We sell drawer fittings for kitchens and want to add a dispenser for one roll of cling film and one roll of aluminium foil.
Customers now keep the rolls in their cartons, where the film's end gets lost and the teeth scratch fingers.

1. Volume: 60,000 a year.
2. It must lie in our nominal 200 mm organiser frame for 450 mm drawers. The clear opening is 190 x 420 mm, with 70 mm of height under the drawer above. It is also used loose on a worktop.
3. It must be possible to fix it to the drawer floor with the two 3.5 x 15 mm countersunk chipboard screws we pack with all our fittings.
4. Rolls: up to 330 mm long, 46 mm across and 1 kg each, on card cores of 23 to 32 mm bore.
5. One movement of the hand cuts the full width of a sheet, from whichever end the last cut finished. It should take less than 10 N.
6. No finger may reach a cutting edge in use. A worn edge must be replaceable at home with a screwdriver.
7. After a cut, the sheet's end stays where the next user can grip it. Film must not slip back.
8. A new roll goes in without tools, and opening the dispenser takes 15 N at most.
9. Hand loads: 50 N leaning on the cutter, 20 N along the line of cut, 40 N lifting or tugging at the side, and 10 N on whatever covers a roll.
10. Use at 5 to 40 °C with damp hands. Winter freight goes down to -20 °C.
11. Mass: 1.6 kg at most, with two 200 g rolls in it.
12. The user must see at a glance which cutter is for film and which for foil.
13. Works cost: €8 at most, without rolls.

We have our own plastics moulding, a small press shop and an assembly line. Regular suppliers cover die casting, springs and wire forms, turned parts, extrusions, tube, heat treatment, fasteners and printed packaging.

## Design

**Two rolls in 190 x 420 x 70 mm**

The rolls decide the layout. Stacked, two 46 mm rolls need 92 mm of height, and there are 70. End to end they need 660 mm of length, and there are 420. Side by side they need 92 mm of the 190 mm width, so that is the layout.

Across the width there are two bays of 58.5 mm, a 38 mm land between them and a 16 mm ledge along each side: 187 mm. In height, a roll's axis lies at 26.4 mm, which leaves 1.4 mm over a 2 mm floor. An arched cover over the roll peaks at 53.5 mm, and the cutter above it brings the total to 61.8 mm. The length comes to 418 mm, because the cutter must park beyond the sheet at both ends, wherever a 330 mm roll sits on its spindle. In a case of 409 mm, a roll set towards the near end would lie up to about 8 mm under the parked arm's foot.

**Where the sheet is cut**

A fixed toothed strip is the cheapest cutter, but its teeth are bare, which item 6 rules out. A slider on a bar over the sheet hides its blade, but the bar must be lifted, or the sheet threaded under it, every time.

I let each sheet leave its bay at the outer edge, run back over the cover and cross a groove in the centre land. The cutter is an arm on a rod outside the sheet. It reaches over the cover and carries a blade in the groove. Nothing has to be lifted, and a tail as wide as the cover is left to grip.

The arm's stroke is 378.6 mm. The blade has two opposed edges, so it cuts both ways and needs no return stroke or spring.

**Keeping a long arm from locking**

The groove is 76.5 mm from the rod, so a push over the blade tries to twist the collar. The collar is 31 mm long, and the outer ends of its two bushes are 29.8 mm apart. With PTFE-lined bushes (friction about 0.12), the drag is 2 x 0.12 x 76.5 / 29.8 = 0.62 of the push, so the arm slides.

A plain moulded bore at about 0.3 would give 1.5 and lock. It would need a collar of 46 mm just to break even. So I buy four ISO 3547 bushes, 6 x 8 x 6 mm. The rod is drawn to 5.9 mm, which leaves 0.1 mm of play in the 6 mm bore.

**Rods in a plastic case**

The rods are 304 stainless, for damp hands. A 40 N tug at mid-span gives 40 x 409.8 / 4 = 4,100 N·mm. On a section modulus of 20.2 mm³ that is about 200 MPa, which cold-drawn bar takes: ordered to C700, it yields at 350 MPa. The rod bends 4.9 mm.

ABS moves more with temperature than steel, by about 68 millionths per degree. Over 412 mm that is 0.4 mm closer at 5 °C and 0.56 mm apart at 40 °C. Screwed at both ends, the rods would load the end walls each time. So each rod is screwed at the far end only. Its near end sits 2 mm deep in a socket with a hole through the wall behind it. A closed socket would have 0.6 mm to spare, and at -20 °C the case closes in by 1.1 mm. The rod's end lies 1.6 mm inside the wall's outer face, so even then it doesn't stand out.

**A blade that fingers can't reach**

The blade sits on an acetal holder whose shoe runs on the groove's floor, under the sheet. The shoe is 2.6 mm wide in a 4.2 mm groove. It carries the hand's pressure and holds the blade's tip 1.6 mm above the floor, 1.6 mm below the land. The bare edges slope at 30 degrees through the sheet's level, in a mouth about 4 mm high between shoe and flange.

One screw holds the holder under the arm. The arm swings over on its rod by 132 degrees, and blade and holder are changed as one, so nobody handles a loose blade.

**Spindles for every core**

A 23 mm core lets a 22 mm spindle through. Solid steel of that size would weigh 0.85 kg for each 283 mm length, which breaks the mass limit. A tube with a 0.5 mm wall weighs about 75 g.

Polypropylene caps form the journals, which turn in open cradles. Two slit acetal cones grip the spindle, centre cores of 25 to 32 mm and hold the roll in its place. There are 346 mm between the caps' shoulders: 330 for the roll and 8 for each cone.

**Covers that open by hand**

A lid that only swings could be lifted by the sheet's pull. Each cover therefore slides 3.8 mm before it swings. A tongue 2.2 mm long holds it down at one end and a nose at the other, and a springy post in the base gives the click. It then swings 115 degrees and leans on the land. A rib and a cheek under the cover keep the spindle in its cradles.

**Holding the film's end**

Foil stays where it is laid. Film slips back, so a loose roller lies on it in a hollow along the cover: a steel tube in a soft sleeve, 312 mm long and about 0.12 kg. A sprung clamp would have to be opened for every sheet.

**Making 60,000 a year for €8**

- Base, deck and covers are injection-moulded in ABS with 2 mm walls. ABS shrinks far less than polypropylene, which matters over 418 mm. Cradles, saddles and posts are ribs in the line of draw. The seats for the hinge pins and the rods' near ends are open below, where the base closes them, so they need no side cores. The holes in the deck's end walls do need one at each end.
- The hinge pins are moulded on the covers and hollow, which saves separate steel pins.
- One arm tool serves both sides, because the arm is symmetrical along the rod and is simply turned round. A changeable insert in the tool sinks the word FILM or FOIL into the arm's top. Orange marks foil and light grey marks film.
- Blades are blanked from 0.4 mm stainless 420 strip, hardened, and ground right through along each straight edge.
- Rods, spindle tubes and roller core are drawn bar and stock tube cut to length. The sleeve is cut from an extrusion.
- Bushes, screws and four stick-on rubber feet are bought. The feet are packed loose in the box, and aren't in the model yet.

**Order of assembly**

1. Fix the caps in the spindle tubes, add rolls and cones, and lay them in the base.
2. Lay the covers on, then the deck, which traps their pins. Drive seven 2.9 x 13 screws from below.
3. Stake each blade on its holder, screw the holder under its arm, and stake in the bushes.
4. Thread each arm on its rod, put the near end in its socket, lower the far end and screw it.
5. Draw the sleeve over the roller core and lay the roller in.

**Check against the brief**

- Volume: 60,000 a year is one every 2 minutes in a single-shift year of 2,000 hours, which one tool for each moulding can hold. The assembly line's time is still to be worked out.
- Size: met at nominal sizes, 187 x 418 x 61.8 mm. The case grows 0.7 mm by 40 °C, which leaves 1.3 mm of the frame's length for its own tolerance, so first samples must be measured. Loose on a worktop, the bare floor could slide and the other hand might have to hold it during a cut. The four rubber feet in the box are stuck on for the worktop only, as they would hold the floor off the drawer at its two screws. Their grip must be tested with nearly empty rolls.
- Drawer screws: met, with two 4 mm countersunk holes in 4 mm of floor, which leaves 11 mm of screw to hold.
- Rolls: met at nominal sizes. A 1 kg roll puts about 5.5 N on each journal, under 1 MPa in the cap. A 46 mm roll has 1.4 mm over the floor and about 1 mm under the cover. On a 24 mm core it hangs lower, with 0.4 mm over the floor, and a 330 mm roll with its cones then fills the spindle's 346 mm, with nothing over for a long core, so the cones must be shortened, and the floor's flatness checked on samples.
- Full-width cut from either end: met at nominal sizes. A 330 mm roll on a 32 mm core, pushed to the near end of its spindle, ends about 0.6 mm clear of the parked arm's foot. The tolerances along the case must be added up against that. On 23 and 24 mm cores it ends about 7 mm clear.
- Cutting push under 10 N: to be tested.
- Fingers: missed with the arm swung over, when only the 4 mm mouth guards the edges. With the arm down, its foot is at most 1.5 mm over the land, rising to 3 mm at its bevelled ends, but the groove's 7.4 mm mouth has still to be tried with a child's test finger. The holder needs a sprung guard that closes over both edges as the arm lifts. Its room has to be found within the foot's present length, as the frame has none left for a longer case, and its drag on the cut has to be tested.
- Blade change: met, one screw.
- Sheet's end: to be tested. The roller must be taken out before the film cover opens.
- Loading without tools: met, with the arm parked at the far end. Opening force: estimated at 4 N, to be tested.
- Loads: the rod itself takes 40 N; its seats in the end walls are to be tested. If a hand leans on the arm with more than about 27 N midway, the rod bends 1.7 mm and the collar rubs on the ledge, which carries the rest. Arm (50 and 20 N) and cover (10 N) are to be tested.
- Temperature: met from 5 to 40 °C at nominal sizes. Damp hands touch only plastic and stainless steel. At 40 °C the rod's near end is still 1.4 mm deep in its socket, less the mouldings' tolerance, so first samples must be measured. At -20 °C the case closes in by 1.1 mm, and the rod's end moves into the hole behind it instead of pressing on the wall. Samples still need a cold shipping test.
- Mass: met, about 1.4 kg of the 1.6 kg allowed, added up from the pieces.
- Telling the cutters apart: to be tested. Their colours differ, but a colour alone doesn't say which sheet it is for. So each arm also carries its word, FILM or FOIL, in letters 9 mm high that are read from the near end.
- Cost: not costed. The shared arm tool, moulded pins, blanked blades, and bar and tube cut to length serve it. Prices and assembly time have to be added up against the €8 before release.

The model below still lacks the blade guard and the shorter cones, and can't be released without them.

design.py (build123d, millimetres) builds the pieces and their assembly, and ends with product, the parts list, where each made piece names the folder of its shop programs. Its other words: bodies: what moves as one, the first standing still; joins: how the copies of a body hold; joints: a tree, each at 0 in the pose drawn; loose: taken away before the rest moves; flexible: thin and springy; order: each copy with the way it comes from, and how far; show: about six seconds of the product at work; set: formed after fitting; prop: only held or worked on; yearly: how many are made in a year; spec: the ratings, loads, sizes and flows of such a product; turn: leaves its place by turning. Part 1 of 2:

FILE: design.py
"""Double drawer dispenser for cling film (left) and foil (right). x runs across it and y along the rolls; right-hand halves are drawn and mirrored."""
import math
from functools import cache

from build123d import *


LENGTH, WIDTH, HEIGHT = 418, 187, 61.8
WALL, DRAFT, RIB_DRAFT, SNUG, PLAY = 2, 1, 0.5, 0.05, 0.25
SIDE, END = WIDTH / 2, LENGTH / 2

# Case
SEAM, LEDGE, END_TOP, END_IN = 24, 36, 48, 205
UNDER = LEDGE - WALL
CORNER, EDGE_R, SKIRT_DRAFT, END_SLOPE = 1.5, 0.5, 1.5, 10
FLOOR_WIDTH, FLOOR_LENGTH = 181, 413
BAY_IN, BAY_OUT, BAY_NEAR, BAY_FAR = 19, 77.5, -187.9, 177.3
SLOT_X, SLOT_Y = 78.7, (-176.5, 166.5)  # the sheet leaves its bay here
BRIDGE_TOP, BRIDGE_X, BRIDGE_R = 54.7, 37, 56  # arched block at the near end
PARK_R, PARK_STEP, POCKET_X, POCKET_Y = 38, 1, (67.5, 74), 184
FIN_X, FIN_TOP, FIN_Y, FIN_LONG, FIN_RAMP = (80, 81.9), 42, (-99.5, 89), 24.5, 6  # fins keep the roller from rolling against the rod
RECESS_Y, RECESS_Z, RECESS_DEEP = (-207.7, -206.1), 41, 0.5  # in the sides of the near end wall; open at the top

# Centre land, with an open cutting groove on each side
LAND_Z, STRIP_Z, LANE_X, LANE_END, STRIP_END = 52, 53, 17.3, 200.8, 172.5
GROOVE_X, GROOVE_MOUTH, SHOULDER_W, SHOULDER_Z = 11.5, 7.4, 4.6, 51
GROOVE_W, GROOVE_Z = 4.2, 48.8  # its floor

# Film roller, spindles and rolls
ROLLER_D, ROLLER_LONG, ROLLER_Y, ROLLER_Z, CORE_D, CORE_WALL = 13, 312, 5.5, 45.3, 10, 1.5
SLEEVE_BORE = 9.7  # blown on over the core with air
SPINDLE, SPINDLE_Y, SPINDLE_D = (45, 26.4), -4.7, 22  # passes a roll's core of 23
TUBE_LONG, TUBE_WALL, CRIMP_AT, CRIMP_W, CRIMP_DEEP = 283, 0.5, 6, 3, 0.5
CAP_LONG, CAP_WALL, PLUG_LONG, JOURNAL_D, JOURNAL_LONG = 31.5, 1.5, 12, 13, 8  # tube and caps carry the longest roll and both its cones
CONE_D, CONE_LONG, CONE_RIM, CONE_GRIP, CONE_SLIT = (24, 32.5), 8, 0.8, 0.3, 1.5  # two slit cones centre a roll and hold it in its place
CRADLE_TOP, CRADLE_RAMP, END_PLAY, SEAT_X, SPINE_TOP = 33, 45, 0.7, 66, 8
CRADLE_Y = [SPINDLE_Y + way * (TUBE_LONG / 2 + CAP_LONG + END_PLAY + WALL / 2) for way in (-1, 1)]
ROLL_LONG, ROLL_Y, ROLL_BORE, FILM_D, FOIL_D = 290, 11.5, 28, 40, 34  # the bays take rolls to 330 x 46
CONE_Y = ROLL_LONG / 2 + CONE_RIM + (CONE_LONG - CONE_RIM) * (CONE_D[1] - ROLL_BORE) / (CONE_D[1] - CONE_D[0])  # from the roll's middle to a cone's back

# Covers
BEAD, BEAD_R, DIP_R = (22.4, 50.8), 2.5, 10
ARCH, ARCH_R, TROUGH_R, COVER_X, LIP_R = (39, 9.5), 44, 6.7, 77, 0.9
WINDOW, WINDOW_SIZE, WINDOW_BULGE, WINDOW_R = (50.5, -153), 20, 0.8, 1.5
ARROW_BARS, ARROW_FROM, ARROW_TO, ARROW_TIP = (7.5, 5.5, 4), 13.5, 22.5, (2.6, 3)
PATCH_BARS, PATCH_Y = (4.5, 8, 9, 9, 8, 4.5), 163.5
GRIP_PITCH, GRIP_W, GRIP_H = 2.2, 1.1, 0.4
HINGE, SHIFT, OPEN = (25, 48.9), 3.8, 115.5  # slid back by SHIFT, a cover is free of its catches and swings until it leans on the land
COVER_FAR = BAY_FAR - SHIFT
CHEEK, RIB, KEEPER_LONG, GUSSET_LONG, GUSSET_Y = 1.5, 1.2, 5.1, 11, (-115.5, -43.5, 28.5, 100.5)
SKIRT_R, SADDLE_X, SADDLE_W = 5.9, 20.8, 1.6  # a skirt under the bead lies in a saddle of the base at each gusset
STRINGER = (69.5, 33.2)  # the round lower edge of a rib that runs under the trough
PIN_D, PIN_BORE, PIN_NEAR, PIN_FAR, PIN_ROOT, PIN_PLAY, SEAT_END = 7, 3.8, 6, 10, 9, 0.4, 203.2
TONGUE_X, TONGUE_Z, TONGUE_LAND, CATCH, CATCH_PLAY = (52, 60), 45.5, 0.8, 2.2, 0.5
NOSE_X, NOSE_H, NOSE_LONG, NOTCH_X, TOOTH_X = 79.3, 3, 3, 80.8, (70, 75.1)
CHEEK_Z, NOSE_Z = SPINDLE[1] + JOURNAL_D / 2 + 0.4, UNDER - CATCH_PLAY
DETENT = (74.85, BAY_NEAR + (CHEEK + SHIFT) / 2)  # the ridge of a springy post in the base, which the near cheek clicks past
DETENT_TOP, DETENT_RIDGE, DETENT_RAMP, DETENT_T, DETENT_W = 32.7, 1.1, 35, 1.2, 14

# Rods and cutter arms
ROD, ROD_D = (88, 43.2), 5.9  # runs in ISO 3547 bushes of 6
ROD_FAR, ROD_LONG, ROD_CHAMFER = 204.9, 411.8, 0.2  # a rod is screwed to the far wall, and can slide in a socket of the near one
SOCKET_PLAY, SOCKET_SKIN, ROD_SEAT, ROD_HEAD_D = 0.3, 1.1, 2, 6.2
ROD_THREAD, ROD_PITCH, ROD_TAPPED, ROD_DRILLED = 3, 0.5, 8, 11  # M3
COLLAR_D, COLLAR_LONG, ARM_W, ARM_TIP, ARM_UNDER, ARM_R = 11, 31, 23, 1, 56.5, 0.8
TIP_UNDER, KNEE_Z, KNEE_R, LEG_SLOPE, LEG, THROAT_Z, THROAT_R = 58, 58.3, 4, 24, 4, 55, 2
FOOT_X, FOOT_Z = (4, 15, 18.8), 53.5
FOOT_LEAD, FLIP = (1.7, 1.5), 132  # the foot leads the sheet under it; the arm swings over onto the ledge, to be cleaned or get a new blade
CREASE_X, CREASE_LONG, CREASE_W, CREASE_DEEP = (20, 75), 13, 0.5, 0.3
WORD_DEEP, LETTER_H, LETTER_GAP = 0.4, 9, 2
LETTERS = {  # the outline of each letter, and of the hole in it
    "F": [[(0, 0), (1.6, 0), (1.6, 3.8), (4.8, 3.8), (4.8, 5.4), (1.6, 5.4), (1.6, 7.4), (5.6, 7.4), (5.6, 9), (0, 9)]],
    "I": [[(0, 0), (1.6, 0), (1.6, 9), (0, 9)]],
    "L": [[(0, 0), (5.6, 0), (5.6, 1.6), (1.6, 1.6), (1.6, 9), (0, 9)]],
    "M": [[(0, 0), (1.6, 0), (1.6, 6.1), (4.2, 2.1), (6.8, 6.1), (6.8, 0), (8.4, 0), (8.4, 9), (6.8, 9), (4.2, 5), (1.6, 9), (0, 9)]],
    "O": [[(2, 0), (5.6, 0), (7.6, 2), (7.6, 7), (5.6, 9), (2, 9), (0, 7), (0, 2)],
          [(2.7, 1.6), (4.9, 1.6), (6, 2.7), (6, 6.3), (4.9, 7.4), (2.7, 7.4), (1.6, 6.3), (1.6, 2.7)]],
}
BUSH_D, BUSH_BORE, BUSH_LONG, BUSH_SUNK, STAKE_D, RIM_D = 8, 6, 6, 0.6, 7.2, 9.8  # ISO 3547 bushes; a rim of the collar is staked over each
BUSH_Y = (COLLAR_LONG - BUSH_LONG) / 2 - BUSH_SUNK
ROOF, ROOF_X, POCKET_WALL, ARM_RIB_X, ARM_RIB_Y = 59.5, 28, 1.3, 17, (-6, -2, 2, 6)
PARK = END_IN - 0.2 - COLLAR_LONG / 2

# Blade and holder: a shoe runs on the groove's floor under the sheet, and only the bare edges lead through the sheet's level
SHOE_W, SHOE_LONG, SHOE_H, TOE_H, STEM_LONG = 2.6, 22, 1.6, 1, (4, 6.4)
PLATE, FLANGE, FLANGE_Z, STUD_D, HEAD_D, HEAD_H = 1.8, 1.6, 53.7, 2, 3.2, 0.8
HOLDER_SCREW_X, HOLDER_SCREW_D, HOLDER_SCREW_LONG = 8, 2, 6
BLADE_T, BLADE_LONG, BLADE_H, BLADE_FLAT, EDGE_SLOPE, BEVEL = 0.4, 18.4, 8.6, 7, 30, 12
BLADE_HOLE, BLADE_HOLES = 2.1, ((-5.5, 6.3), (5.5, 6.3))

# Screws
CORNER_SCREWS = [(a * 82, y, 22.5) for a in (1, -1) for y in (-170.5, 190.5)]  # where base and deck meet
LAND_SCREWS = [(0, y, 38.5) for y in (-160.5, -7.5, 169.5)]
SCREWS = CORNER_SCREWS + LAND_SCREWS
BOSS_D, PILOT_D, CLEAR_D, TOWER_D, TOWER_WALL = 6, 2.2, 3.2, 9.6, 1.6  # for 2.9 x 13 tapping screws
FIXING_X, FIXING_D, FIXING_HEAD = 66, 4, 7.4  # for two 3.5 x 15 countersunk chipboard screws into the drawer
LOCATOR_Y, LOCATOR_W, LOCATOR_H = (-120, 0, 120), 1.6, 4

STANDING, HANGING = (Align.CENTER, Align.CENTER, Align.MIN), (Align.CENTER, Align.CENTER, Align.MAX)


def lean(height, angle=DRAFT):
    return height * math.tan(math.radians(angle))


def taper(a, b, z0, z1, angle=DRAFT):
    """A drafted outline, from a to b at z0, whose sides lean in toward z1."""
    step = lean(abs(z1 - z0), angle)
    return [(a, z0), (b, z0), (b - step, z1), (a + step, z1)]


def between(a, b):
    return taper(a, b, 0, HEIGHT, 0)


def both_ends(corners):
    return corners + [(-y, z) for y, z in reversed(corners)]


def both_sides(corners):
    return [(x, -y) for x, y in corners] + corners[::-1]


def feature(front, side, mode=Mode.ADD):
    """Adds or cuts the solid that has the front view (x, z) and the side view (y, z), each a sketch or a list of corners."""
    with BuildPart() as solid:
        for plane, view, how in ((Plane.XZ, front, Mode.ADD), (Plane.YZ, side, Mode.INTERSECT)):
            with BuildSketch(plane):
                if isinstance(view, list):
                    Polygon(*view, align=None)
                else:
                    add(view)
            extrude(amount=LENGTH, both=True, mode=how)
    add(solid.part, mode=mode)


def u_shape(centre, radius, z, angle=DRAFT):
    """A half circle on sides that spread toward z."""
    with BuildSketch() as view:
        with BuildLine():
            arc = CenterArc(centre, radius, 0, math.copysign(180, centre[1] - z))
            spread = radius + lean(abs(centre[1] - z), angle)
            Polyline(arc @ 1, (centre[0] - spread, z), (centre[0] + spread, z), arc @ 0)
        make_face()
    return view.sketch


def vault(centre, radius, x):
    """The part of a circle that lies beyond x and above the ledge's underside."""
    with BuildSketch() as view:
        with Locations(centre):
            Circle(radius)
        Polygon(*taper(x, SIDE, UNDER, HEIGHT, 0), align=None, mode=Mode.INTERSECT)
    return view.sketch


def tube(d, bore, length, align=Align.CENTER):
    with BuildPart() as part:
        Cylinder(d / 2, length, align=align)
        Cylinder(bore / 2, length, align=align, mode=Mode.SUBTRACT)
    return part.part


def along(at, y, side=1, way=1):
    """The place of a round piece whose axis runs along the rolls, through (x, z) on that side."""
    return Location((side * at[0], y, at[1]), (-90 * way, 0, 0))


def bosses(places, height):
    """Adds screw bosses that hang from a wall; their holes end 0.7 beyond the screws' tips."""
    with BuildPart() as part:
        with Locations(*places):
            Cone(BOSS_D / 2, BOSS_D / 2 + lean(height, RIB_DRAFT), height, align=STANDING)
    add(part.part)
    with BuildPart() as holes:
        with Locations(*places):
            Cone(PILOT_D / 2 + lean(height, RIB_DRAFT), PILOT_D / 2, height + 0.2, align=STANDING)
    add(holes.part, mode=Mode.SUBTRACT)


# ---- Deck

def bridge(inset, x):
    """Front view of the arched block at the near end, from x outward."""
    with BuildSketch() as view:
        add(vault((BRIDGE_X, BRIDGE_TOP - BRIDGE_R), BRIDGE_R - inset, BRIDGE_X))
        Polygon(*taper(x, BRIDGE_X, UNDER, BRIDGE_TOP - inset, 0), align=None)
    return view.sketch


@cache
def deck_outside():
    """The deck before it is hollowed."""
    reach = END_IN + 0.2 + lean(END_TOP - UNDER, END_SLOPE)
    inner, outer = ([(GROOVE_X + way * w / 2, z) for w, z in ((GROOVE_W, GROOVE_Z), (SHOULDER_W, SHOULDER_Z), (GROOVE_MOUTH, top))] for way, top in ((-1, LAND_Z), (1, STRIP_Z)))
    lane = [(-1, LAND_Z), *reversed(inner), *outer, (LANE_X, STRIP_Z), (LANE_X + 0.3, HEIGHT), (-1, HEIGHT)]
    notches = [(BAY_OUT + WALL, BAY_NEAR, BAY_NEAR + WALL), (SLOT_X, *SLOT_Y), (NOTCH_X, COVER_FAR - NOSE_LONG + CATCH - 0.3, BAY_FAR + 0.5)]  # the last frees the cover's nose
    with BuildPart() as raised:
        feature(taper(0, BAY_IN + 0.3, UNDER, STRIP_Z, 0), between(-END, END))  # centre land
        feature(bridge(0, 0), between(-END, BAY_NEAR + 1))
        feature(vault(ARCH, PARK_R, BAY_IN), between(BAY_FAR - 1, END))
        feature(taper(ARCH[0], BAY_OUT, UNDER, LEDGE + PARK_STEP), between(BAY_FAR - 1, END))
        feature(u_shape(HINGE, BRIDGE_TOP - HINGE[1], UNDER), between(BAY_FAR - 1, END))  # hood over the far pin
        feature(taper(BAY_IN, HINGE[0], UNDER, STRIP_Z, 0), between(BAY_FAR - 1, END))
        feature(between(0, SIDE), taper(-reach, reach, UNDER, HEIGHT, END_SLOPE), Mode.INTERSECT)
    with BuildPart() as deck:
        with BuildSketch(Plane.XY.offset(SEAM)):
            RectangleRounded(WIDTH, LENGTH, CORNER)
        extrude(amount=END_TOP - SEAM, taper=SKIRT_DRAFT)
        fillet(deck.edges().group_by(Axis.Z)[-1], EDGE_R)
        split(bisect_by=Plane.YZ)
        feature(between(-1, WIDTH), taper(-END_IN, END_IN, END_TOP, LEDGE), Mode.SUBTRACT)  # leaves the ledge and the end walls
        feature([(SIDE, RECESS_Z), *[(SIDE - RECESS_DEEP - lean(z - SEAM, SKIRT_DRAFT), z) for z in (RECESS_Z, HEIGHT)], (SIDE, HEIGHT)],
                taper(*RECESS_Y, RECESS_Z, HEIGHT, -DRAFT), Mode.SUBTRACT)
        add(raised.part)
        feature(lane, taper(-LANE_END, LANE_END, HEIGHT, UNDER, RIB_DRAFT), Mode.SUBTRACT)
        feature(taper(-1, LANE_X, LAND_Z, HEIGHT, 0), between(STRIP_END, END), Mode.SUBTRACT)
        with BuildSketch(Plane.XY.offset(UNDER)):  # the bay
            Polygon(*taper(BAY_IN, BAY_OUT, BAY_NEAR, BAY_FAR, 0), align=None)
            for x, y0, y1 in notches:
                Polygon(*taper(BAY_OUT - 1, x, y0, y1, 0), align=None)
            Polygon(*taper(*POCKET_X, BAY_FAR, POCKET_Y, 0), align=None)
        extrude(amount=HEIGHT - UNDER, taper=-DRAFT, mode=Mode.SUBTRACT)
        for y in FIN_Y:
            feature([(FIN_X[0], LEDGE), (FIN_X[1] + 0.1, LEDGE), (FIN_X[1], FIN_TOP), (FIN_X[1] - 0.6, FIN_TOP), (FIN_X[1] - 1, FIN_TOP - 0.5)],
                    [(y + along, z) for along, z in both_ends([(FIN_LONG / 2, LEDGE), (FIN_LONG / 2 - FIN_RAMP, FIN_TOP)])])
        mirror(about=Plane.YZ)
    return deck.part


def rod_screw_holes():
    """The counterbored holes in the far wall, and the plain ones behind the rods' near ends."""
    with BuildPart() as holes:
        with Locations(*[along(ROD, ROD_FAR + ROD_SEAT, side) for side in (1, -1)]):
            Cylinder(CLEAR_D / 2, ROD_SEAT + 0.1, align=HANGING)
            Cylinder(ROD_HEAD_D / 2, END - ROD_FAR, align=STANDING)
        with Locations(*[along(ROD, -END, side) for side in (1, -1)]):  # in the cold the case shrinks more than the rods
            Cylinder(ROD_D / 2 + SOCKET_PLAY, WALL, align=STANDING)
    return holes.part


@cache
def make_deck():
    def inside(z, size=SIDE):
        return size - WALL - lean(z - SEAM), z

    low, half = GROOVE_Z - WALL, GROOVE_W / 2 + 1.7
    under_land = [(0, UNDER), (BAY_IN - WALL, UNDER), (BAY_IN - WALL - 0.3, SHOULDER_Z - 0.5), (GROOVE_X + half + 0.3, SHOULDER_Z - 0.5), (GROOVE_X + half, low),
                  (GROOVE_X - half, low), (GROOVE_X - half - 0.3, LAND_Z - WALL), (0, LAND_Z - WALL)]
    inner_ends = both_ends([inside(SEAM, END), inside(END_TOP - WALL, END), (SEAT_END + 0.1, END_TOP - WALL), (SEAT_END - 0.05, HEIGHT)])
    with BuildPart() as room:
        feature([(0, SEAM), inside(SEAM), inside(UNDER), (0, UNDER)], between(-END, END))
        feature(under_land, between(-END, END))
        for x, *ends in ((HINGE[0], -END, BAY_NEAR - WALL), (HINGE[0] - PIN_D / 2 - WALL - 0.5, BAY_FAR + WALL, END)):
            feature(taper(BAY_IN - WALL - 1, x, UNDER, SHOULDER_Z - 0.5), taper(*ends, UNDER, HEIGHT))
        feature(bridge(WALL, LANE_X + WALL), taper(-END, BAY_NEAR - WALL, UNDER, HEIGHT))
        feature(vault(ARCH, PARK_R - WALL, HINGE[0]), between(BAY_FAR - 1, END))
        feature(u_shape(HINGE, (PIN_D + PIN_PLAY) / 2, UNDER, 2), between(-END, END))  # seats for the cover's pins, which gather them from below
        feature(taper(TONGUE_X[0] - 1, TONGUE_X[1] + 1.5, UNDER, TONGUE_Z + CATCH_PLAY, 3), between(BAY_NEAR - WALL - 1, BAY_NEAR + 1))  # keeper for its tongue
        for y in GUSSET_Y:  # notches for the saddles
            feature(taper(GROOVE_X, SADDLE_X, UNDER, low, 0), taper(y - WALL, y + WALL, UNDER, low))
        feature(between(0, SIDE), inner_ends, Mode.INTERSECT)
        # the rod's socket in the near wall, which a post of the base closes from below
        feature(u_shape(ROD, (ROD_D + SOCKET_PLAY) / 2, SEAM, RIB_DRAFT), taper(SOCKET_SKIN - END, 0.8 - END_IN, SEAM, HEIGHT))
        mirror(about=Plane.YZ)
    with BuildPart() as deck:
        add(deck_outside())
        add([room.part, rod_screw_holes()], mode=Mode.SUBTRACT)
        bosses(CORNER_SCREWS, UNDER - CORNER_SCREWS[0][2])
        bosses(LAND_SCREWS, LAND_Z - WALL - LAND_SCREWS[0][2])
    return deck.part


# ---- Base

def tray(inset):
    """The base's outer body, or with an inset the room in it."""
    with BuildPart() as body:
        for z in (inset, SEAM):
            width, length = (low + (high - low) * z / SEAM - 2 * inset for low, high in ((FLOOR_WIDTH, WIDTH), (FLOOR_LENGTH, LENGTH)))
            with BuildSketch(Plane.XY.offset(z)):
                RectangleRounded(width, length, EDGE_R if inset else CORNER)
        loft()
        fillet(body.edges().group_by(Axis.Z)[0], 0.4 if inset else 1)
    return body.part


def towers(hollow=False):
    """The screw towers, or the hollows in them."""
    radius = TOWER_D / 2 - TOWER_WALL * hollow
    with BuildPart() as part:
        for x, y, z in SCREWS:
            with Locations((x, y, 0)):
                Cone(radius + lean(z), radius, z - WALL * hollow, align=STANDING)
    return part.part

@cache
def make_base():
    pin, post, foot = HINGE[1] - (PIN_D + PIN_PLAY) / 2, ROD[0] - ROD_D / 2, WALL / 2
    in_side = [(FLOOR_WIDTH / 2 - 1, foot), (SIDE - 1, SEAM), (SIDE - WALL - PLAY, SEAM)]
    in_end = [(FLOOR_LENGTH / 2 - 1, foot), (END - 1, SEAM), (END - WALL - PLAY, SEAM)]

    def spine_end(way, bay_end, cradle):
        return [*[(way * y, z) for y, z in in_end], (way * (SEAT_END - 0.5), pin), (bay_end + way * 0.4, pin), (bay_end + way * 0.2, CRADLE_TOP),
                (cradle + way * 0.5, CRADLE_TOP), (cradle, SPINE_TOP)]

    with BuildPart() as ribs:
        # the spine, whose tall ends close the deck's pin seats
        feature(taper(HINGE[0] - 0.9, HINGE[0] + 0.9, pin, foot, -RIB_DRAFT), spine_end(1, BAY_FAR, CRADLE_Y[1]) + spine_end(-1, BAY_NEAR, CRADLE_Y[0])[::-1])
        with BuildSketch(mode=Mode.PRIVATE) as cradle:
            Polygon(*taper(HINGE[0] - WALL, SEAT_X + WALL, foot, CRADLE_TOP), align=None)
            centre, radius = (SPINDLE[0], SPINDLE[1] + PLAY), JOURNAL_D / 2 + PLAY
            add(u_shape(centre, radius, HEIGHT, 8), mode=Mode.SUBTRACT)
            with Locations(Location(centre, -CRADLE_RAMP)):  # a full roll comes down this ramp, past the open cover's bead
                Rectangle(radius, HEIGHT, align=Align.MIN, mode=Mode.SUBTRACT)
        for y, seat in zip(CRADLE_Y, ((BAY_NEAR + 0.1, CRADLE_Y[0] + 0.5), (CRADLE_Y[1] - 0.5, BAY_FAR - 0.1))):
            feature(cradle.sketch, taper(y - WALL / 2, y + WALL / 2, foot, CRADLE_TOP, RIB_DRAFT))
            feature(taper(SEAT_X - WALL / 2, SEAT_X + WALL / 2, foot, CHEEK_Z, RIB_DRAFT), taper(*seat, foot, CHEEK_Z, RIB_DRAFT))  # the cover's cheek rests on it
        for y in LOCATOR_Y:  # these keep the side walls in line
            top = SEAM + LOCATOR_H
            feature([(post, foot), *in_side, (SIDE - WALL - PLAY - 0.1, top - 1), (SIDE - WALL - 1, top), (post + 2, top)], taper(y - LOCATOR_W / 2, y + LOCATOR_W / 2, foot, top, RIB_DRAFT))
        with BuildSketch(mode=Mode.PRIVATE) as saddle:  # carries the land, and the skirts of both covers
            top = GROOVE_Z - WALL - 0.1
            Polygon((0, foot), (SADDLE_X + lean(top, RIB_DRAFT), foot), (SADDLE_X, top), (0, top), align=None)
            with Locations(HINGE):
                Circle(SKIRT_R + PIN_PLAY, mode=Mode.SUBTRACT)
        for y in GUSSET_Y:
            feature(saddle.sketch, taper(y - SADDLE_W / 2, y + SADDLE_W / 2, top, foot, -RIB_DRAFT))
        top, back = ROD[1] - ROD_D / 2, END - SOCKET_SKIN - PLAY  # the post under the rod's near end
        feature([(post - 0.3, foot), *in_side[:2], (post + ROD_D + 0.05, SEAM), (post + ROD_D - 0.1, top), (post + 0.1, top)],
                [(-y, z) for y, z in ((END_IN - 1.5, foot), *in_end[:2], (back, SEAM), (back - lean(top - SEAM), top), (END_IN, top), (END_IN - 0.2, SEAM))])
        with BuildSketch(Plane.XY.offset(DETENT_TOP)):  # the detent
            with Locations(DETENT):
                Polygon(*both_sides([(0, 0.2), (DETENT_RIDGE, 0.2 + lean(DETENT_RIDGE, 90 - DETENT_RAMP)), (DETENT_RIDGE, DETENT_W / 2), (DETENT_RIDGE + DETENT_T, DETENT_W / 2)]), align=None)
        extrude(amount=DETENT_TOP - foot, dir=(0, 0, -1), taper=-RIB_DRAFT)
        mirror(about=Plane.YZ)
    with BuildPart() as base:
        add(tray(0))
        add(tray(WALL), mode=Mode.SUBTRACT)
        add([ribs.part, towers()])
        add(towers(hollow=True), mode=Mode.SUBTRACT)
        with Locations(*SCREWS):
            Cylinder(CLEAR_D / 2, WALL, align=HANGING, mode=Mode.SUBTRACT)
        with Locations(*[(x, SPINDLE_Y, 2 * WALL) for x in (-FIXING_X, FIXING_X)]):
            Cylinder(FIXING_HEAD / 2 + 1, WALL, align=HANGING)
            CounterSinkHole(FIXING_D / 2, FIXING_HEAD / 2, depth=2 * WALL, counter_sink_angle=90)
    return base.part


# ---- Covers

TROUGH_Z = ROLLER_Z - ROLLER_D / 2 + TROUGH_R
TROUGH = Vector(ARCH[0] + math.sqrt((ARCH_R + TROUGH_R) ** 2 - (TROUGH_Z - ARCH[1]) ** 2), TROUGH_Z)
ROLLER = (TROUGH.X, ROLLER_Z)
NOSE_ROOT, COVER_LOW = [(COVER_X + 0.1, LEDGE + 0.5), (COVER_X + 0.2, NOSE_Z)], NOSE_Z - NOSE_H
PINS = (BAY_NEAR, 1, PIN_NEAR), (COVER_FAR, -1, PIN_FAR)
COVER_ENDS = taper(BAY_NEAR - lean(UNDER - SEAM), COVER_FAR + lean(UNDER - SEAM), SEAM, HEIGHT)


def cover_view(inset, x, below):
    """Front view of the cover's top, or inset of its underside: bead, dip, arch and the roller's trough as far as x, closed by the corners below."""
    bead, arch = Vector(BEAD), Vector(ARCH)
    a, b, c = BEAD_R + DIP_R, ARCH_R + DIP_R, (arch - bead).length
    dip = bead + a * (arch - bead).normalized().rotate(Axis.Z, math.degrees(math.acos((a * a + c * c - b * b) / (2 * a * c))))
    bead_r, arch_r, trough_r = BEAD_R - inset, ARCH_R - inset, TROUGH_R + inset
    points = [bead - (bead_r, 0), bead + (dip - bead).normalized() * bead_r, arch + (dip - arch).normalized() * arch_r,
              arch + (TROUGH - arch).normalized() * arch_r, (x, TROUGH.Y - math.sqrt(trough_r ** 2 - (x - TROUGH.X) ** 2))]
    with BuildSketch() as view:
        with BuildLine():
            for arc in zip(points, points[1:], (bead_r, -DIP_R - inset, arch_r, -trough_r)):
                RadiusArc(*arc)
            Polyline(points[-1], *below, points[0])
        make_face()
        fillet(view.vertices().sort_by_distance(points[-1])[0], LIP_R)
    return view.sketch


def grips():
    """The ribs of the two arrows and of the thumb patch."""
    with BuildPart() as ribs:
        with BuildSketch():
            for way in (-1, 1):
                for k, width in enumerate(ARROW_BARS):
                    with Locations((WINDOW[0], WINDOW[1] + way * (ARROW_FROM + k * GRIP_PITCH))):
                        SlotOverall(width, GRIP_W)
                with Locations(Location((WINDOW[0], WINDOW[1] + way * ARROW_TO), 90 - 90 * way)):
                    Polygon((0, 0), (-ARROW_TIP[0] / 2, -ARROW_TIP[1]), (ARROW_TIP[0] / 2, -ARROW_TIP[1]), align=None)
            for k, width in enumerate(PATCH_BARS):
                with Locations((WINDOW[0], PATCH_Y + (k - (len(PATCH_BARS) - 1) / 2) * GRIP_PITCH)):
                    SlotOverall(width, GRIP_W)
        extrude(amount=HEIGHT)
        feature(vault(ARCH, ARCH_R + GRIP_H, ARCH[0]), between(-END, END), Mode.INTERSECT)
    return ribs.part


def from_cheek(y, way, reach):
    """Side view of what stands on the inside of the cheek at y; way points into the cover."""
    return [(y + way * s, z) for s, z in ((1, CHEEK_Z), (reach, CHEEK_Z), (reach + lean(HEIGHT - CHEEK_Z), HEIGHT), (1, HEIGHT))]


def pin_core(y, way):
    """The hollow in the hinge pin at that cheek."""
    with BuildPart() as core:
        with Locations(along(HINGE, y + way * (PIN_ROOT - WALL), way=-way)):
            Cone(PIN_BORE / 2, PIN_BORE / 2 + lean(HEIGHT, RIB_DRAFT), HEIGHT, align=STANDING)
    return core.part


@cache
def make_right_cover():
    spread = lean(UNDER - SEAM)
    skirt = [tuple(Vector(HINGE) + Vector(0, -SKIRT_R).rotate(Axis.Z, -angle))[:2] for angle in (36, 47, 58)]  # round about the hinge
    cheek = [NOSE_ROOT[0], (TOOTH_X[1], COVER_LOW), (TOOTH_X[0], COVER_LOW), (TOOTH_X[0] - 1, CHEEK_Z), (SPINDLE[0] - 10, CHEEK_Z), (HINGE[0] + 5, skirt[0][1]), *skirt]
    gusset = [(BEAD[0] - 1, HINGE[1] - PIN_D / 2), (BEAD[0] + GUSSET_LONG, BEAD[1] + 0.8), (BEAD[0] - 1, BEAD[1] + 0.8)]
    with BuildPart() as cover:
        feature(cover_view(0, COVER_X, cheek), COVER_ENDS)
        add(grips())
        feature(cover_view(WALL, NOSE_X + 2, [(NOSE_X + 2, SEAM), (BEAD[0] - 1.1, SEAM)]), taper(BAY_NEAR + CHEEK - spread, COVER_FAR - CHEEK + spread, SEAM, HEIGHT), Mode.SUBTRACT)
        fillet(cover.edges().filter_by(lambda edge: edge.length > END).sort_by(Axis.Z)[0], LIP_R)  # the sheet is drawn round this edge
        fillet(cover.edges().sort_by_distance((TOOTH_X[1] + 1, BAY_NEAR + CHEEK / 2, NOSE_Z))[:2], 0.4 * CHEEK)  # and this one rides over the detent
        # the nose that hooks under the ledge at the far end, and the tongue that enters the block at the near end
        feature([(TOOTH_X[1], COVER_LOW), (NOSE_X - 1, COVER_LOW), (NOSE_X, NOSE_Z - 1), (NOSE_X, NOSE_Z), *reversed(NOSE_ROOT), (COVER_X - 0.3, LEDGE + 2), (TOOTH_X[1] - 0.2, LEDGE + 2)],
                [(COVER_FAR - NOSE_LONG + y, z) for y, z in ((-0.5, HEIGHT), (0, NOSE_Z - 1), (0.9, COVER_LOW))] + COVER_ENDS[1:3])
        feature(taper(*TONGUE_X, CHEEK_Z, TONGUE_Z),
                [(BAY_NEAR + 1, CHEEK_Z), (BAY_NEAR + 0.1, CHEEK_Z), (BAY_NEAR - CATCH, TONGUE_Z - TONGUE_LAND), (BAY_NEAR - CATCH, TONGUE_Z), (BAY_NEAR + 1, TONGUE_Z)])
        feature(u_shape(STRINGER, RIB / 2, ROLLER_Z - 5.5), between(BAY_NEAR + 1, COVER_FAR - 1))
        for y in GUSSET_Y:
            feature(gusset, between(y - RIB / 2, y + RIB / 2))
        for y, way, length in PINS:  # at each end a hollow hinge pin on its root
            for front in (u_shape(HINGE, PIN_D / 2, gusset[1][1]), gusset):
                feature(front, from_cheek(y, way, PIN_ROOT))
            with Locations(along(HINGE, y + way, way=-way)):
                Cylinder(PIN_D / 2, length + 1, align=STANDING)
            add(pin_core(y, way), mode=Mode.SUBTRACT)
        # this rib and the far cheek keep the spindle's journals in their cradles
        feature(taper(SPINDLE[0] - RIB / 2, SPINDLE[0] + RIB / 2, CHEEK_Z, LAND_Z, -RIB_DRAFT), from_cheek(BAY_NEAR, 1, KEEPER_LONG))
        with BuildSketch(Plane.XY.offset(HEIGHT)) as window:
            with BuildLine():
                corners = [Vector(WINDOW) + Vector(WINDOW_SIZE / 2, WINDOW_SIZE / 2).rotate(Axis.Z, -90 * k) for k in range(5)]
                for start, end in zip(corners, corners[1:]):
                    SagittaArc(start, end, WINDOW_BULGE)
            make_face()
            fillet(window.vertices(), WINDOW_R)
        extrude(amount=HEIGHT, dir=(0, 0, -1), mode=Mode.SUBTRACT)
    return cover.part


def make_left_cover():
    return mirror(make_right_cover(), Plane.YZ)


# ---- Cutters

THROAT = (ROD[0] - COLLAR_D / 2 - 1, THROAT_Z - 0.2)  # where the arm's underside meets the room over the collar
BLADE_EDGE = [(BLADE_FLAT / 2, 0), (BLADE_LONG / 2, lean((BLADE_LONG - BLADE_FLAT) / 2, EDGE_SLOPE))]  # the right one of the two
PLATE_X = GROOVE_X - SHOE_W / 2
BLADE_PLACE = Plane((PLATE_X + PLATE, 0, GROOVE_Z + SHOE_H), x_dir=(0, 1, 0), z_dir=(1, 0, 0)).location  # on its holder


def leg_point(radius, z):
    """The point at height z on the leg's slope, which passes the rod's axis at that radius."""
    return ROD[0] + radius / math.cos(math.radians(LEG_SLOPE)) - lean(z - ROD[1], LEG_SLOPE), z


def arm_throat():
    """The room between collar and arm, which widens toward both sides."""
    x, radius = THROAT[0], COLLAR_D / 2 - LEG
    with BuildPart() as throat:
        with BuildSketch(Plane.XZ) as view:
            Polygon((x, ROD[1]), leg_point(radius, ROD[1]), leg_point(radius, THROAT_Z), (x, THROAT_Z), align=None)
            fillet(view.vertices().sort_by_distance(leg_point(radius, THROAT_Z))[0], THROAT_R)
        extrude(amount=COLLAR_LONG, taper=-0.6, both=True)
    return throat.part


def arm_word(word, front):
    """The word sunk in an arm's top. The film arm is turned round, so its word is too, and both are read from the near end."""
    way = -1 if word == "FILM" else 1
    widths = [max(a for a, _ in LETTERS[letter][0]) for letter in word]
    x = -(sum(widths) + LETTER_GAP * (len(word) - 1)) / 2
    with BuildPart() as letters:
        with BuildSketch(Plane.XY.offset(ARM_UNDER)):
            for letter, width in zip(word, widths):
                for outline, mode in zip(LETTERS[letter], (Mode.ADD, Mode.SUBTRACT)):
                    Polygon(*[(sum(CREASE_X) / 2 + way * (x + a), way * (b - LETTER_H / 2)) for a, b in outline], align=None, mode=mode)
                x += width + LETTER_GAP
        extrude(amount=HEIGHT - ARM_UNDER)
        feature(Pos(0, -WORD_DEEP, 0) * front, between(-END, END), Mode.SUBTRACT)  # leaves only what lies near the arm's top
    return letters.part


def arm_bore():
    """The collar's bore, with a seat for a bush at each end."""
    waist, seat = (ROD_D + 1) / 2, BUSH_Y - BUSH_LONG / 2
    with BuildPart() as bore:
        with Locations(*[along(ROD, 0, way=way) for way in (-1, 1)]):
            Cone(waist, waist + lean(seat), seat, align=STANDING)
            with Locations((0, 0, seat)):
                Cylinder((BUSH_D - SNUG) / 2, BUSH_LONG + BUSH_SUNK, align=STANDING)
    return bore.part


@cache
def make_arm(staked=True, word="FOIL"):
    r = COLLAR_D / 2 - 0.2
    lip, rim = tube(BUSH_D, STAKE_D, BUSH_SUNK, HANGING), tube(RIM_D, BUSH_D - SNUG, BUSH_SUNK * (BUSH_D ** 2 - STAKE_D ** 2) / (RIM_D ** 2 - BUSH_D ** 2), STANDING)
    with BuildSketch() as front:
        with BuildLine():
            top = TangentArc((ARM_TIP, HEIGHT), leg_point(r, KNEE_Z), tangent=(1, 0))
            Polyline(top @ 1, Vector(ROD) + Vector(r, 0).rotate(Axis.Z, LEG_SLOPE), (ROD[0], ROD[1] + 1), THROAT, (FOOT_X[2], ARM_UNDER),
                     (FOOT_X[1], FOOT_Z), (FOOT_X[0] + 0.2, FOOT_Z), (FOOT_X[0], TIP_UNDER), (ARM_TIP - 0.1, TIP_UNDER), top @ 0)
        make_face()
        fillet(front.vertices().sort_by_distance(top @ 1)[0], KNEE_R)
    with BuildPart() as hollow:  # the ribbed underside
        feature([(FOOT_X[0] + POCKET_WALL, FOOT_Z), (FOOT_X[0] + POCKET_WALL + 0.1, ROOF), (ROOF_X, ROOF), (THROAT[0] - 2.5, ARM_UNDER), (THROAT[0] - 1.5, FOOT_Z)],
                taper(WALL - ARM_W / 2, ARM_W / 2 - WALL, FOOT_Z, HEIGHT))
        for y in ARM_RIB_Y:
            feature(taper(ARM_RIB_X, SIDE, FOOT_Z, HEIGHT, -DRAFT), taper(y - RIB / 2, y + RIB / 2, FOOT_Z, HEIGHT, -DRAFT), Mode.SUBTRACT)
        with BuildSketch(Plane.XY.offset(FLANGE_Z + FLANGE)):  # boss for the holder's screw
            with Locations((FOOT_X[0], 0)):
                SlotCenterPoint((0, 0), (HOLDER_SCREW_X - FOOT_X[0], 0), 2 * HOLDER_SCREW_D)
        extrude(amount=ROOF - FLANGE_Z, taper=-RIB_DRAFT, mode=Mode.SUBTRACT)
        with Locations((HOLDER_SCREW_X, 0, FLANGE_Z)):
            Cylinder(0.4 * HOLDER_SCREW_D, HOLDER_SCREW_LONG + 0.6, align=STANDING)
    with BuildPart() as arm:
        feature(front.sketch, both_ends([(COLLAR_LONG / 2, ROD[1]), (COLLAR_LONG / 2, ROD[1] + 2), (ARM_W / 2, FOOT_Z), (ARM_W / 2 - 0.2, HEIGHT + 1)]))
        fillet(arm.faces().filter_by(GeomType.CYLINDER).sort_by(SortBy.AREA)[-1].edges().sort_by(SortBy.LENGTH)[-2:], ARM_R)
        for way in (-1, 1):
            run, rise = FOOT_LEAD
            feature(between(0, ROOF_X), [(way * (ARM_W / 2 + y), FOOT_Z + z) for y, z in ((-run, 0), (run, 0), (run, 2 * rise))], Mode.SUBTRACT)
        add(arm_throat(), mode=Mode.SUBTRACT)
        with BuildSketch(Plane.XZ):
            with Locations(ROD):
                Circle(COLLAR_D / 2)
        extrude(amount=COLLAR_LONG / 2, taper=0.6, both=True)
        add([arm_bore(), hollow.part, arm_word(word, front.sketch)], mode=Mode.SUBTRACT)
        with Locations(*[along(ROD, way * COLLAR_LONG / 2, way=way) for way in (-1, 1)]):  # rims, heat-staked over the bushes
            add(lip if staked else rim)
        for x in CREASE_X:
            with BuildSketch(Plane.XY.offset(top.intersect(Axis((x, 0, 0), (0, 1, 0))).vertices()[0].Y - CREASE_DEEP)):
                with Locations((x, 0)):
                    SlotOverall(CREASE_LONG, CREASE_W, rotation=90)
            extrude(amount=1, mode=Mode.SUBTRACT)
    return arm.part


def make_foil_arm(staked=True):
    return make_arm(staked, "FOIL")


def make_film_arm(staked=True):
    return make_arm(staked, "FILM")


@cache
def make_blade():
    with BuildPart() as blade:
        with BuildSketch():
            Polygon((0, 0), *BLADE_EDGE, (BLADE_LONG / 2, BLADE_H), (0, BLADE_H), align=None)
        extrude(amount=BLADE_T)
        run = Vector(1, 0).rotate(Axis.Z, EDGE_SLOPE)
        with BuildSketch(Plane((*BLADE_EDGE[0], BLADE_T / 2), x_dir=run.rotate(Axis.Z, 90), z_dir=run)):  # the edge is bevelled on both faces
            for way in (-1, 1):
                Polygon(*[(0, 0), (2, way * lean(2, BEVEL)), (0, way)][::way], align=None)
        extrude(amount=BLADE_LONG, both=True, mode=Mode.SUBTRACT)
        mirror(about=Plane.YZ)
        with Locations(*BLADE_HOLES):
            Hole(BLADE_HOLE / 2, depth=BLADE_T)
    return blade.part


@cache
def make_blade_holder(staked=True):
    """A plate with two studs for the blade and a flange for the screw. A stem behind the edges carries the shoe, whose toes pass under the sheet and keep fingers off."""
    toe, top, half, flange = SHOE_LONG / 2, GROOVE_Z + SHOE_H, BLADE_LONG / 2, FLANGE_Z + FLANGE
    with BuildPart() as holder:
        feature(between(PLATE_X, PLATE_X + SHOE_W), both_ends([(BLADE_FLAT / 2, GROOVE_Z), (toe, GROOVE_Z + 0.2), (toe, GROOVE_Z + TOE_H), (BLADE_FLAT / 2 + 1, top)]))
        with BuildSketch(Plane.XY.offset(top)):
            Polygon(*both_sides([(PLATE_X, STEM_LONG[0] / 2), (PLATE_X + PLATE, STEM_LONG[1] / 2)]), align=None)
        extrude(amount=FLANGE_Z - top)
        feature(taper(PLATE_X, PLATE_X + PLATE, FLANGE_Z, ROOF, 0), between(-half, half))
        with BuildSketch(Plane.YZ.offset(PLATE_X)):
            Polygon(*taper(-half, half, FLANGE_Z, flange, 0), align=None)
        extrude(amount=PLATE_X - FOOT_X[0] - POCKET_WALL - 0.15, dir=(-1, 0, 0), taper=RIB_DRAFT)
        with Locations(Location((HOLDER_SCREW_X, 0, FLANGE_Z), (180, 0, 0))):
            CounterSinkHole(HOLDER_SCREW_D / 2 + 0.1, HOLDER_SCREW_D, depth=FLANGE, counter_sink_angle=90)
        with Locations(*[BLADE_PLACE * Pos(at) for at in BLADE_HOLES]):  # the studs are heat-staked
            d = HEAD_D if staked else STUD_D
            Cylinder(STUD_D / 2, BLADE_T, align=STANDING)
            with Locations((0, 0, BLADE_T)):
                Cylinder(d / 2, HEAD_H * (HEAD_D / d) ** 2, align=STANDING)
    return holder.part

def make_rod():
    """The far end is at z = 0."""
    core = (ROD_THREAD - ROD_PITCH) / 2
    with BuildPart() as rod:
        with BuildSketch(Plane.XZ) as section:
            Polygon((0, -ROD_LONG), (ROD_D / 2, -ROD_LONG), (ROD_D / 2, 0), (ROD_THREAD / 2, 0), (ROD_THREAD / 2, -ROD_TAPPED), (core, -ROD_TAPPED),
                    (core, -ROD_DRILLED), (0, -ROD_DRILLED - lean(core, 20)), align=None)
            chamfer(section.vertices().group_by(Axis.X)[-1], ROD_CHAMFER)
        revolve(axis=Axis.Z)
    return rod.part


# ---- Roller, spindles, screws

def make_roller_core():
    return tube(CORE_D, CORE_D - 2 * CORE_WALL, ROLLER_LONG)


def make_roller_sleeve():
    return tube(ROLLER_D, SLEEVE_BORE, ROLLER_LONG)


def crimp(radius, z):
    """The section of the bead that locks a cap in its tube."""
    return [(radius, z - CRIMP_W / 2), (radius - CRIMP_DEEP, z - CRIMP_W / 6), (radius - CRIMP_DEEP, z + CRIMP_W / 6), (radius, z + CRIMP_W / 2)]


def make_spindle_tube():
    def skin(radius):
        half = [*crimp(radius, TUBE_LONG / 2 - CRIMP_AT), (radius, (TUBE_LONG - CRIMP_W) / 2), (radius - CRIMP_DEEP, TUBE_LONG / 2)]
        return both_sides(half[::-1])

    with BuildPart() as spindle:
        with BuildSketch(Plane.XZ):
            Polygon(*skin(SPINDLE_D / 2), *reversed(skin(SPINDLE_D / 2 - TUBE_WALL)), align=None)
        revolve(axis=Axis.Z)
    return spindle.part

def make_spindle_cap():
    plug, body, journal, tip = (SPINDLE_D + SNUG) / 2 - TUBE_WALL, SPINDLE_D / 2, JOURNAL_D / 2, CAP_LONG + JOURNAL_LONG
    bore = plug - CAP_WALL
    with BuildPart() as cap:
        with BuildSketch(Plane.XZ) as section:
            Polygon((bore, -PLUG_LONG), (plug - 0.4, -PLUG_LONG), (plug, 1.5 - PLUG_LONG), *crimp(plug, -CRIMP_AT), (plug, -CRIMP_W / 2), (plug - CRIMP_DEEP, 0), (body, 0),
                    (body, CAP_LONG - 0.1), (journal, CAP_LONG), (journal, tip - 0.2), (0, tip),
                    (0, tip - CAP_WALL), (journal - CAP_WALL - 0.1, tip - CAP_WALL), (journal - CAP_WALL, CAP_LONG - CAP_WALL),
                    (bore - lean(CAP_LONG + PLUG_LONG, RIB_DRAFT), CAP_LONG - CAP_WALL), align=None)
            fillet([corner for corner in section.vertices() if corner.X > 1 and corner.Y > CAP_LONG / 2], EDGE_R)
        revolve(axis=Axis.Z)
    return cap.part


def make_spindle_cone():
    """A slit ring that is sprung onto the spindle; its back is at z = 0."""
    bore, (nose, back) = (SPINDLE_D - CONE_GRIP) / 2, (d / 2 for d in CONE_D)
    with BuildPart() as cone:
        with BuildSketch(Plane.XZ):
            Polygon((bore, 0), (bore + RIB, 0), (bore + RIB + 0.1, CONE_LONG / 2), (bore + RIB + 1, CONE_LONG / 2), (back - RIB, 0), (back, 0), (back, CONE_RIM),
                    (nose, CONE_LONG), (bore + 0.3, CONE_LONG), (bore, CONE_LONG - 0.5), align=None)
        revolve(axis=Axis.Z)
        feature(between(0, SIDE), taper(-CONE_SLIT / 2, CONE_SLIT / 2, 0, CONE_LONG, -DRAFT), Mode.SUBTRACT)
    return cone.part


def make_screw(d, length, tip, head):
    """tip: the radius and length of its point; head: the corners of its outline, up from the shank."""
    with BuildPart() as screw:
        with BuildSketch(Plane.XZ):
            Polygon((0, -length), (tip[0], -length), (d / 2, tip[1] - length), *head, (0, head[-1][1]), align=None)
        revolve(axis=Axis.Z)
    return screw.part


if __name__ == "__main__":
    cutters = [Location((0, PARK, 0), (0, 0, turn)) for turn in (0, 180)]
    case_screw = make_screw(2.9, 13, (0.3, 2.3), [(1.45, 0), (2.75, 0), (2.75, 1.4), (1.8, 2.4)])
    rod_screw = make_screw(ROD_THREAD, 8, (1.15, 0.35), [(1.5, 0), (2.85, 0), (2.85, 0.25), (2.6, 0.65), (1.15, 1.65)])
    holder_screw = make_screw(HOLDER_SCREW_D, HOLDER_SCREW_LONG, (0.7, 0.5), [(1, -1), (2, 0)])
    assembly = Compound(children=[
        Location() * make_base(),  # Base-1
        Location() * make_deck(),  # Deck-1
        Location() * make_right_cover(),  # Right cover-1
        Location() * make_left_cover(),  # Left cover-1
        *[along(ROD, ROD_FAR, side) * make_rod() for side in (1, -1)],  # Rod
        *[along(ROD, ROD_FAR + ROD_SEAT, side) * rod_screw for side in (1, -1)],  # Rod screw
        cutters[0] * make_foil_arm(),  # Foil arm-1
        cutters[1] * make_film_arm(),  # Film arm-1
        *[place * along(ROD, way * BUSH_Y) * tube(BUSH_D, BUSH_BORE, BUSH_LONG) for place in cutters for way in (-1, 1)],  # Bush
        *[place * make_blade_holder() for place in cutters],  # Blade holder
        *[place * BLADE_PLACE * make_blade() for place in cutters],  # Blade
        *[place * Location((HOLDER_SCREW_X, 0, FLANGE_Z), (180, 0, 0)) * holder_screw for place in cutters],  # Holder screw
        *[along(SPINDLE, SPINDLE_Y, side) * make_spindle_tube() for side in (1, -1)],  # Spindle tube
        *[along(SPINDLE, SPINDLE_Y + way * TUBE_LONG / 2, side, way) * make_spindle_cap() for side in (1, -1) for way in (-1, 1)],  # Spindle cap
        *[along(SPINDLE, ROLL_Y + way * CONE_Y, side, -way) * make_spindle_cone() for side in (1, -1) for way in (-1, 1)],  # Spindle cone
        along(SPINDLE, ROLL_Y) * tube(FOIL_D, ROLL_BORE, ROLL_LONG),  # Foil roll-1
        along(SPINDLE, ROLL_Y, -1) * tube(FILM_D, ROLL_BORE, ROLL_LONG),  # Film roll-1
        along(ROLLER, ROLLER_Y, -1) * make_roller_core(),  # Roller core-1
        along(ROLLER, ROLLER_Y, -1) * make_roller_sleeve(),  # Roller sleeve-1
        *[Location((x, y, z - WALL), (180, 0, 0)) * case_screw for x, y, z in SCREWS],  # Case screw
    ])

STROKE, GREY = 2 * PARK, "#706e77 plastic"


def bay(n, sheet, hand, side):
    """The moving pieces of one bay, and how they go in."""
    arm, holder, blade, screw, rod = f"{sheet.title()} arm-1", f"Blade holder-{n}", f"Blade-{n}", f"Holder screw-{n}", f"Rod-{n}"
    cover, spindle, roll = f"{hand} cover-1", f"Spindle tube-{n}", f"{sheet.title()} roll-1"
    bushes, caps, cones = ([f"{name}-{2 * n - k}" for k in (1, 0)] for name in ("Bush", "Spindle cap", "Spindle cone"))
    detent = [[side * (DETENT[0] + x), DETENT[1] + y, z] for x, y, z in ((-1, -DETENT_W / 2 - 0.5, WALL + 1), (4, DETENT_W / 2 + 0.5, UNDER))]
    return {
        "bodies": [(f"{sheet} cutter", [arm, holder, blade, screw, *bushes]), (f"{sheet} cover", [cover]), (f"{sheet} spindle", [spindle, *caps, *cones, roll])],
        "joins": [[holder, blade, "stake"], *[[arm, bush, "stake"] for bush in bushes], *[[spindle, cap, "crimp"] for cap in caps],
                  [cones[0], spindle, "clamp"], [cones[1], caps[1], "clamp"]],
        "joints": [{"name": f"{sheet} cutter", "type": "turn-slide", "on": "case", "moves": f"{sheet} cutter", "at": [side * ROD[0], PARK, ROD[1]], "axis": [0, 1, 0],
                    "range": {"slide": [-STROKE, 0], "turn": sorted((0, side * FLIP))}},
                   {"name": f"{sheet} cover", "type": "turn-slide", "on": "case", "moves": f"{sheet} cover", "at": [side * HINGE[0], COVER_FAR, HINGE[1]], "axis": [0, 1, 0],
                    "range": {"slide": [0, SHIFT], "turn": sorted((0, -side * OPEN))}, "after": {f"{sheet} cover.slide": SHIFT}},
                   # with its cover open, the spindle also lifts out of its cradles to take a new roll
                   {"name": f"{sheet} spindle", "type": "hinge", "on": "case", "moves": f"{sheet} spindle", "at": [side * SPINDLE[0], SPINDLE_Y, SPINDLE[1]], "axis": [0, -side, 0]}],
        "limbs": [{"name": f"{sheet} detent", "of": "Base-1", "box": [[way(pair) for pair in zip(*detent)] for way in (min, max)],
                   "at": [side * (DETENT[0] + DETENT_RIDGE), DETENT[1], WALL + 1], "axis": [0, side, 0], "range": [0, 2.2]}],
        "followers": [{"joint": f"{sheet} detent", "between": [f"{sheet} detent", cover], "toward": -1}],
        "stops": [{"joint": f"{sheet} {joint}", "at": at, "between": [copy, other]} for joint, at, copy, other in (
            ("cutter.slide", 0, arm, "Deck-1"), ("cutter.slide", -STROKE, arm, "Deck-1"), ("cutter.turn", 0, holder, "Deck-1"), ("cutter.turn", side * FLIP, arm, "Deck-1"),
            ("cover.slide", 0, cover, "Deck-1"), ("cover.slide", SHIFT, cover, "Deck-1"), ("cover.turn", 0, cover, "Base-1"), ("cover.turn", -side * OPEN, cover, "Deck-1"))],
        "into base": [{"group": f"{sheet} spindle", "steps": [{"put": [spindle]}, *[{"put": [cap], "from": [0, way, 0], "travel": 15} for cap, way in zip(caps, (-1, 1))],
                                                              {"put": [roll], "from": [0, 1, 0], "travel": 320},
                                                              *[{"put": [cone], "from": [0, way, 0], "travel": 50} for cone, way in zip(cones, (-1, 1))]]},
                      {"put": [f"@{sheet} spindle"], "from": [0, 0, 1], "travel": 60}, {"put": [cover], "from": [0, 0, 1], "travel": 30}],
        "onto deck": [{"group": f"{sheet} knife", "steps": [{"put": [holder]}, {"put": [blade], "from": [side, 0, 0], "travel": 5}]},
                      {"group": f"{sheet} cutter", "steps": [{"put": [arm]}, {"put": [f"@{sheet} knife"], "from": [0, 0, -1], "travel": 15}, {"put": [screw], "from": [0, 0, -1], "travel": 15},
                                                             *[{"put": [bush], "from": [0, side * way, 0], "travel": 12} for bush, way in zip(bushes, (-1, 1))],
                                                             {"put": [rod], "from": [0, -1, 0], "travel": 45}]},
                      {"put": [f"@{sheet} cutter"], "turn": {"at": [side * ROD[0], ROD_FAR - ROD_LONG, ROD[1] - ROD_D / 2], "axis": [1, 0, 0], "angle": 2}, "path": [[0, 4, 0.2], [0, 0, 30]]},
                      {"put": [f"Rod screw-{n}"], "from": [0, 1, 0], "travel": 15}]}


foil, film = bay(1, "foil", "Right", 1), bay(2, "film", "Left", -1)
bays = {key: foil[key] + film[key] for key in foil}

product = {
    "name": "Double film and foil dispenser",
    "yearly": 60000,
    "pieces": {
        "Base": {"folder": "base", "material": "ABS", "finish": GREY},
        "Deck": {"folder": "deck", "material": "ABS", "finish": GREY},
        "Right cover": {"folder": "right_cover", "material": "ABS", "finish": GREY},
        "Left cover": {"folder": "left_cover", "material": "ABS", "finish": GREY},
        "Rod": {"folder": "rod", "material": "stainless steel 304", "finish": "stainless steel",
                "threads": [{"male": False, "d": ROD_THREAD, "pitch": ROD_PITCH, "from": [0, 0, 0], "to": [0, 0, -ROD_TAPPED]}]},
        "Foil arm": {"folder": "foil_arm", "material": "ABS", "finish": "#ff6f50 plastic", "set": True},
        "Film arm": {"folder": "film_arm", "material": "ABS", "finish": "#c2c7ca plastic", "set": True},
        "Bush": {"bought": "PTFE-lined plain bush 6 x 8 x 6, ISO 3547", "material": "PTFE", "finish": "black plastic", "grams": 1},
        "Blade holder": {"folder": "blade_holder", "material": "acetal (POM)", "finish": "black plastic", "set": True},
        "Blade": {"folder": "blade", "material": "stainless steel 420", "finish": "stainless steel"},
        "Spindle tube": {"folder": "spindle_tube", "material": "stainless steel 304", "finish": "stainless steel", "set": True},
        "Spindle cap": {"folder": "spindle_cap", "material": "PP", "finish": "#3c3b41 plastic"},
        "Spindle cone": {"folder": "spindle_cone", "material": "acetal (POM)", "finish": "#3c3b41 plastic", "flexible": True},
        "Roller core": {"folder": "roller_core", "material": "stainless steel 304", "finish": "stainless steel"},
        "Roller sleeve": {"folder": "roller_sleeve", "material": "TPE", "finish": "#83808c plastic"},
        # each roll is drawn in one piece with its card core, and without its loose end
        "Foil roll": {"bought": "roll of household foil, 290 mm x 20 m", "material": "aluminium", "finish": "aluminium", "grams": 190, "prop": True},
        "Film roll": {"bought": "roll of cling film, 290 mm x 60 m", "material": "LDPE", "finish": "#e6e4da plastic", "grams": 200, "prop": True},
        "Case screw": {"bought": "TAPPING 2.9x13"},
        "Rod screw": {"bought": "ISO7380 M3x8", "material": "stainless steel 304", "finish": "stainless steel"},
        "Holder screw": {"bought": "countersunk screw for plastics 2 x 6", "material": "stainless steel 304", "finish": "stainless steel", "grams": 0.15,
                         "threads": [{"male": True, "d": HOLDER_SCREW_D, "pitch": -0.9, "from": [0, 0, -1], "to": [0, 0, -HOLDER_SCREW_LONG]}]},
    },
    "bodies": {"case": ["Base-1", "Deck-1"], "roller": ["Roller core-1", "Roller sleeve-1"], **dict(bays["bodies"])},
    "joins": [["Roller sleeve-1", "Roller core-1", "press"], *bays["joins"]],
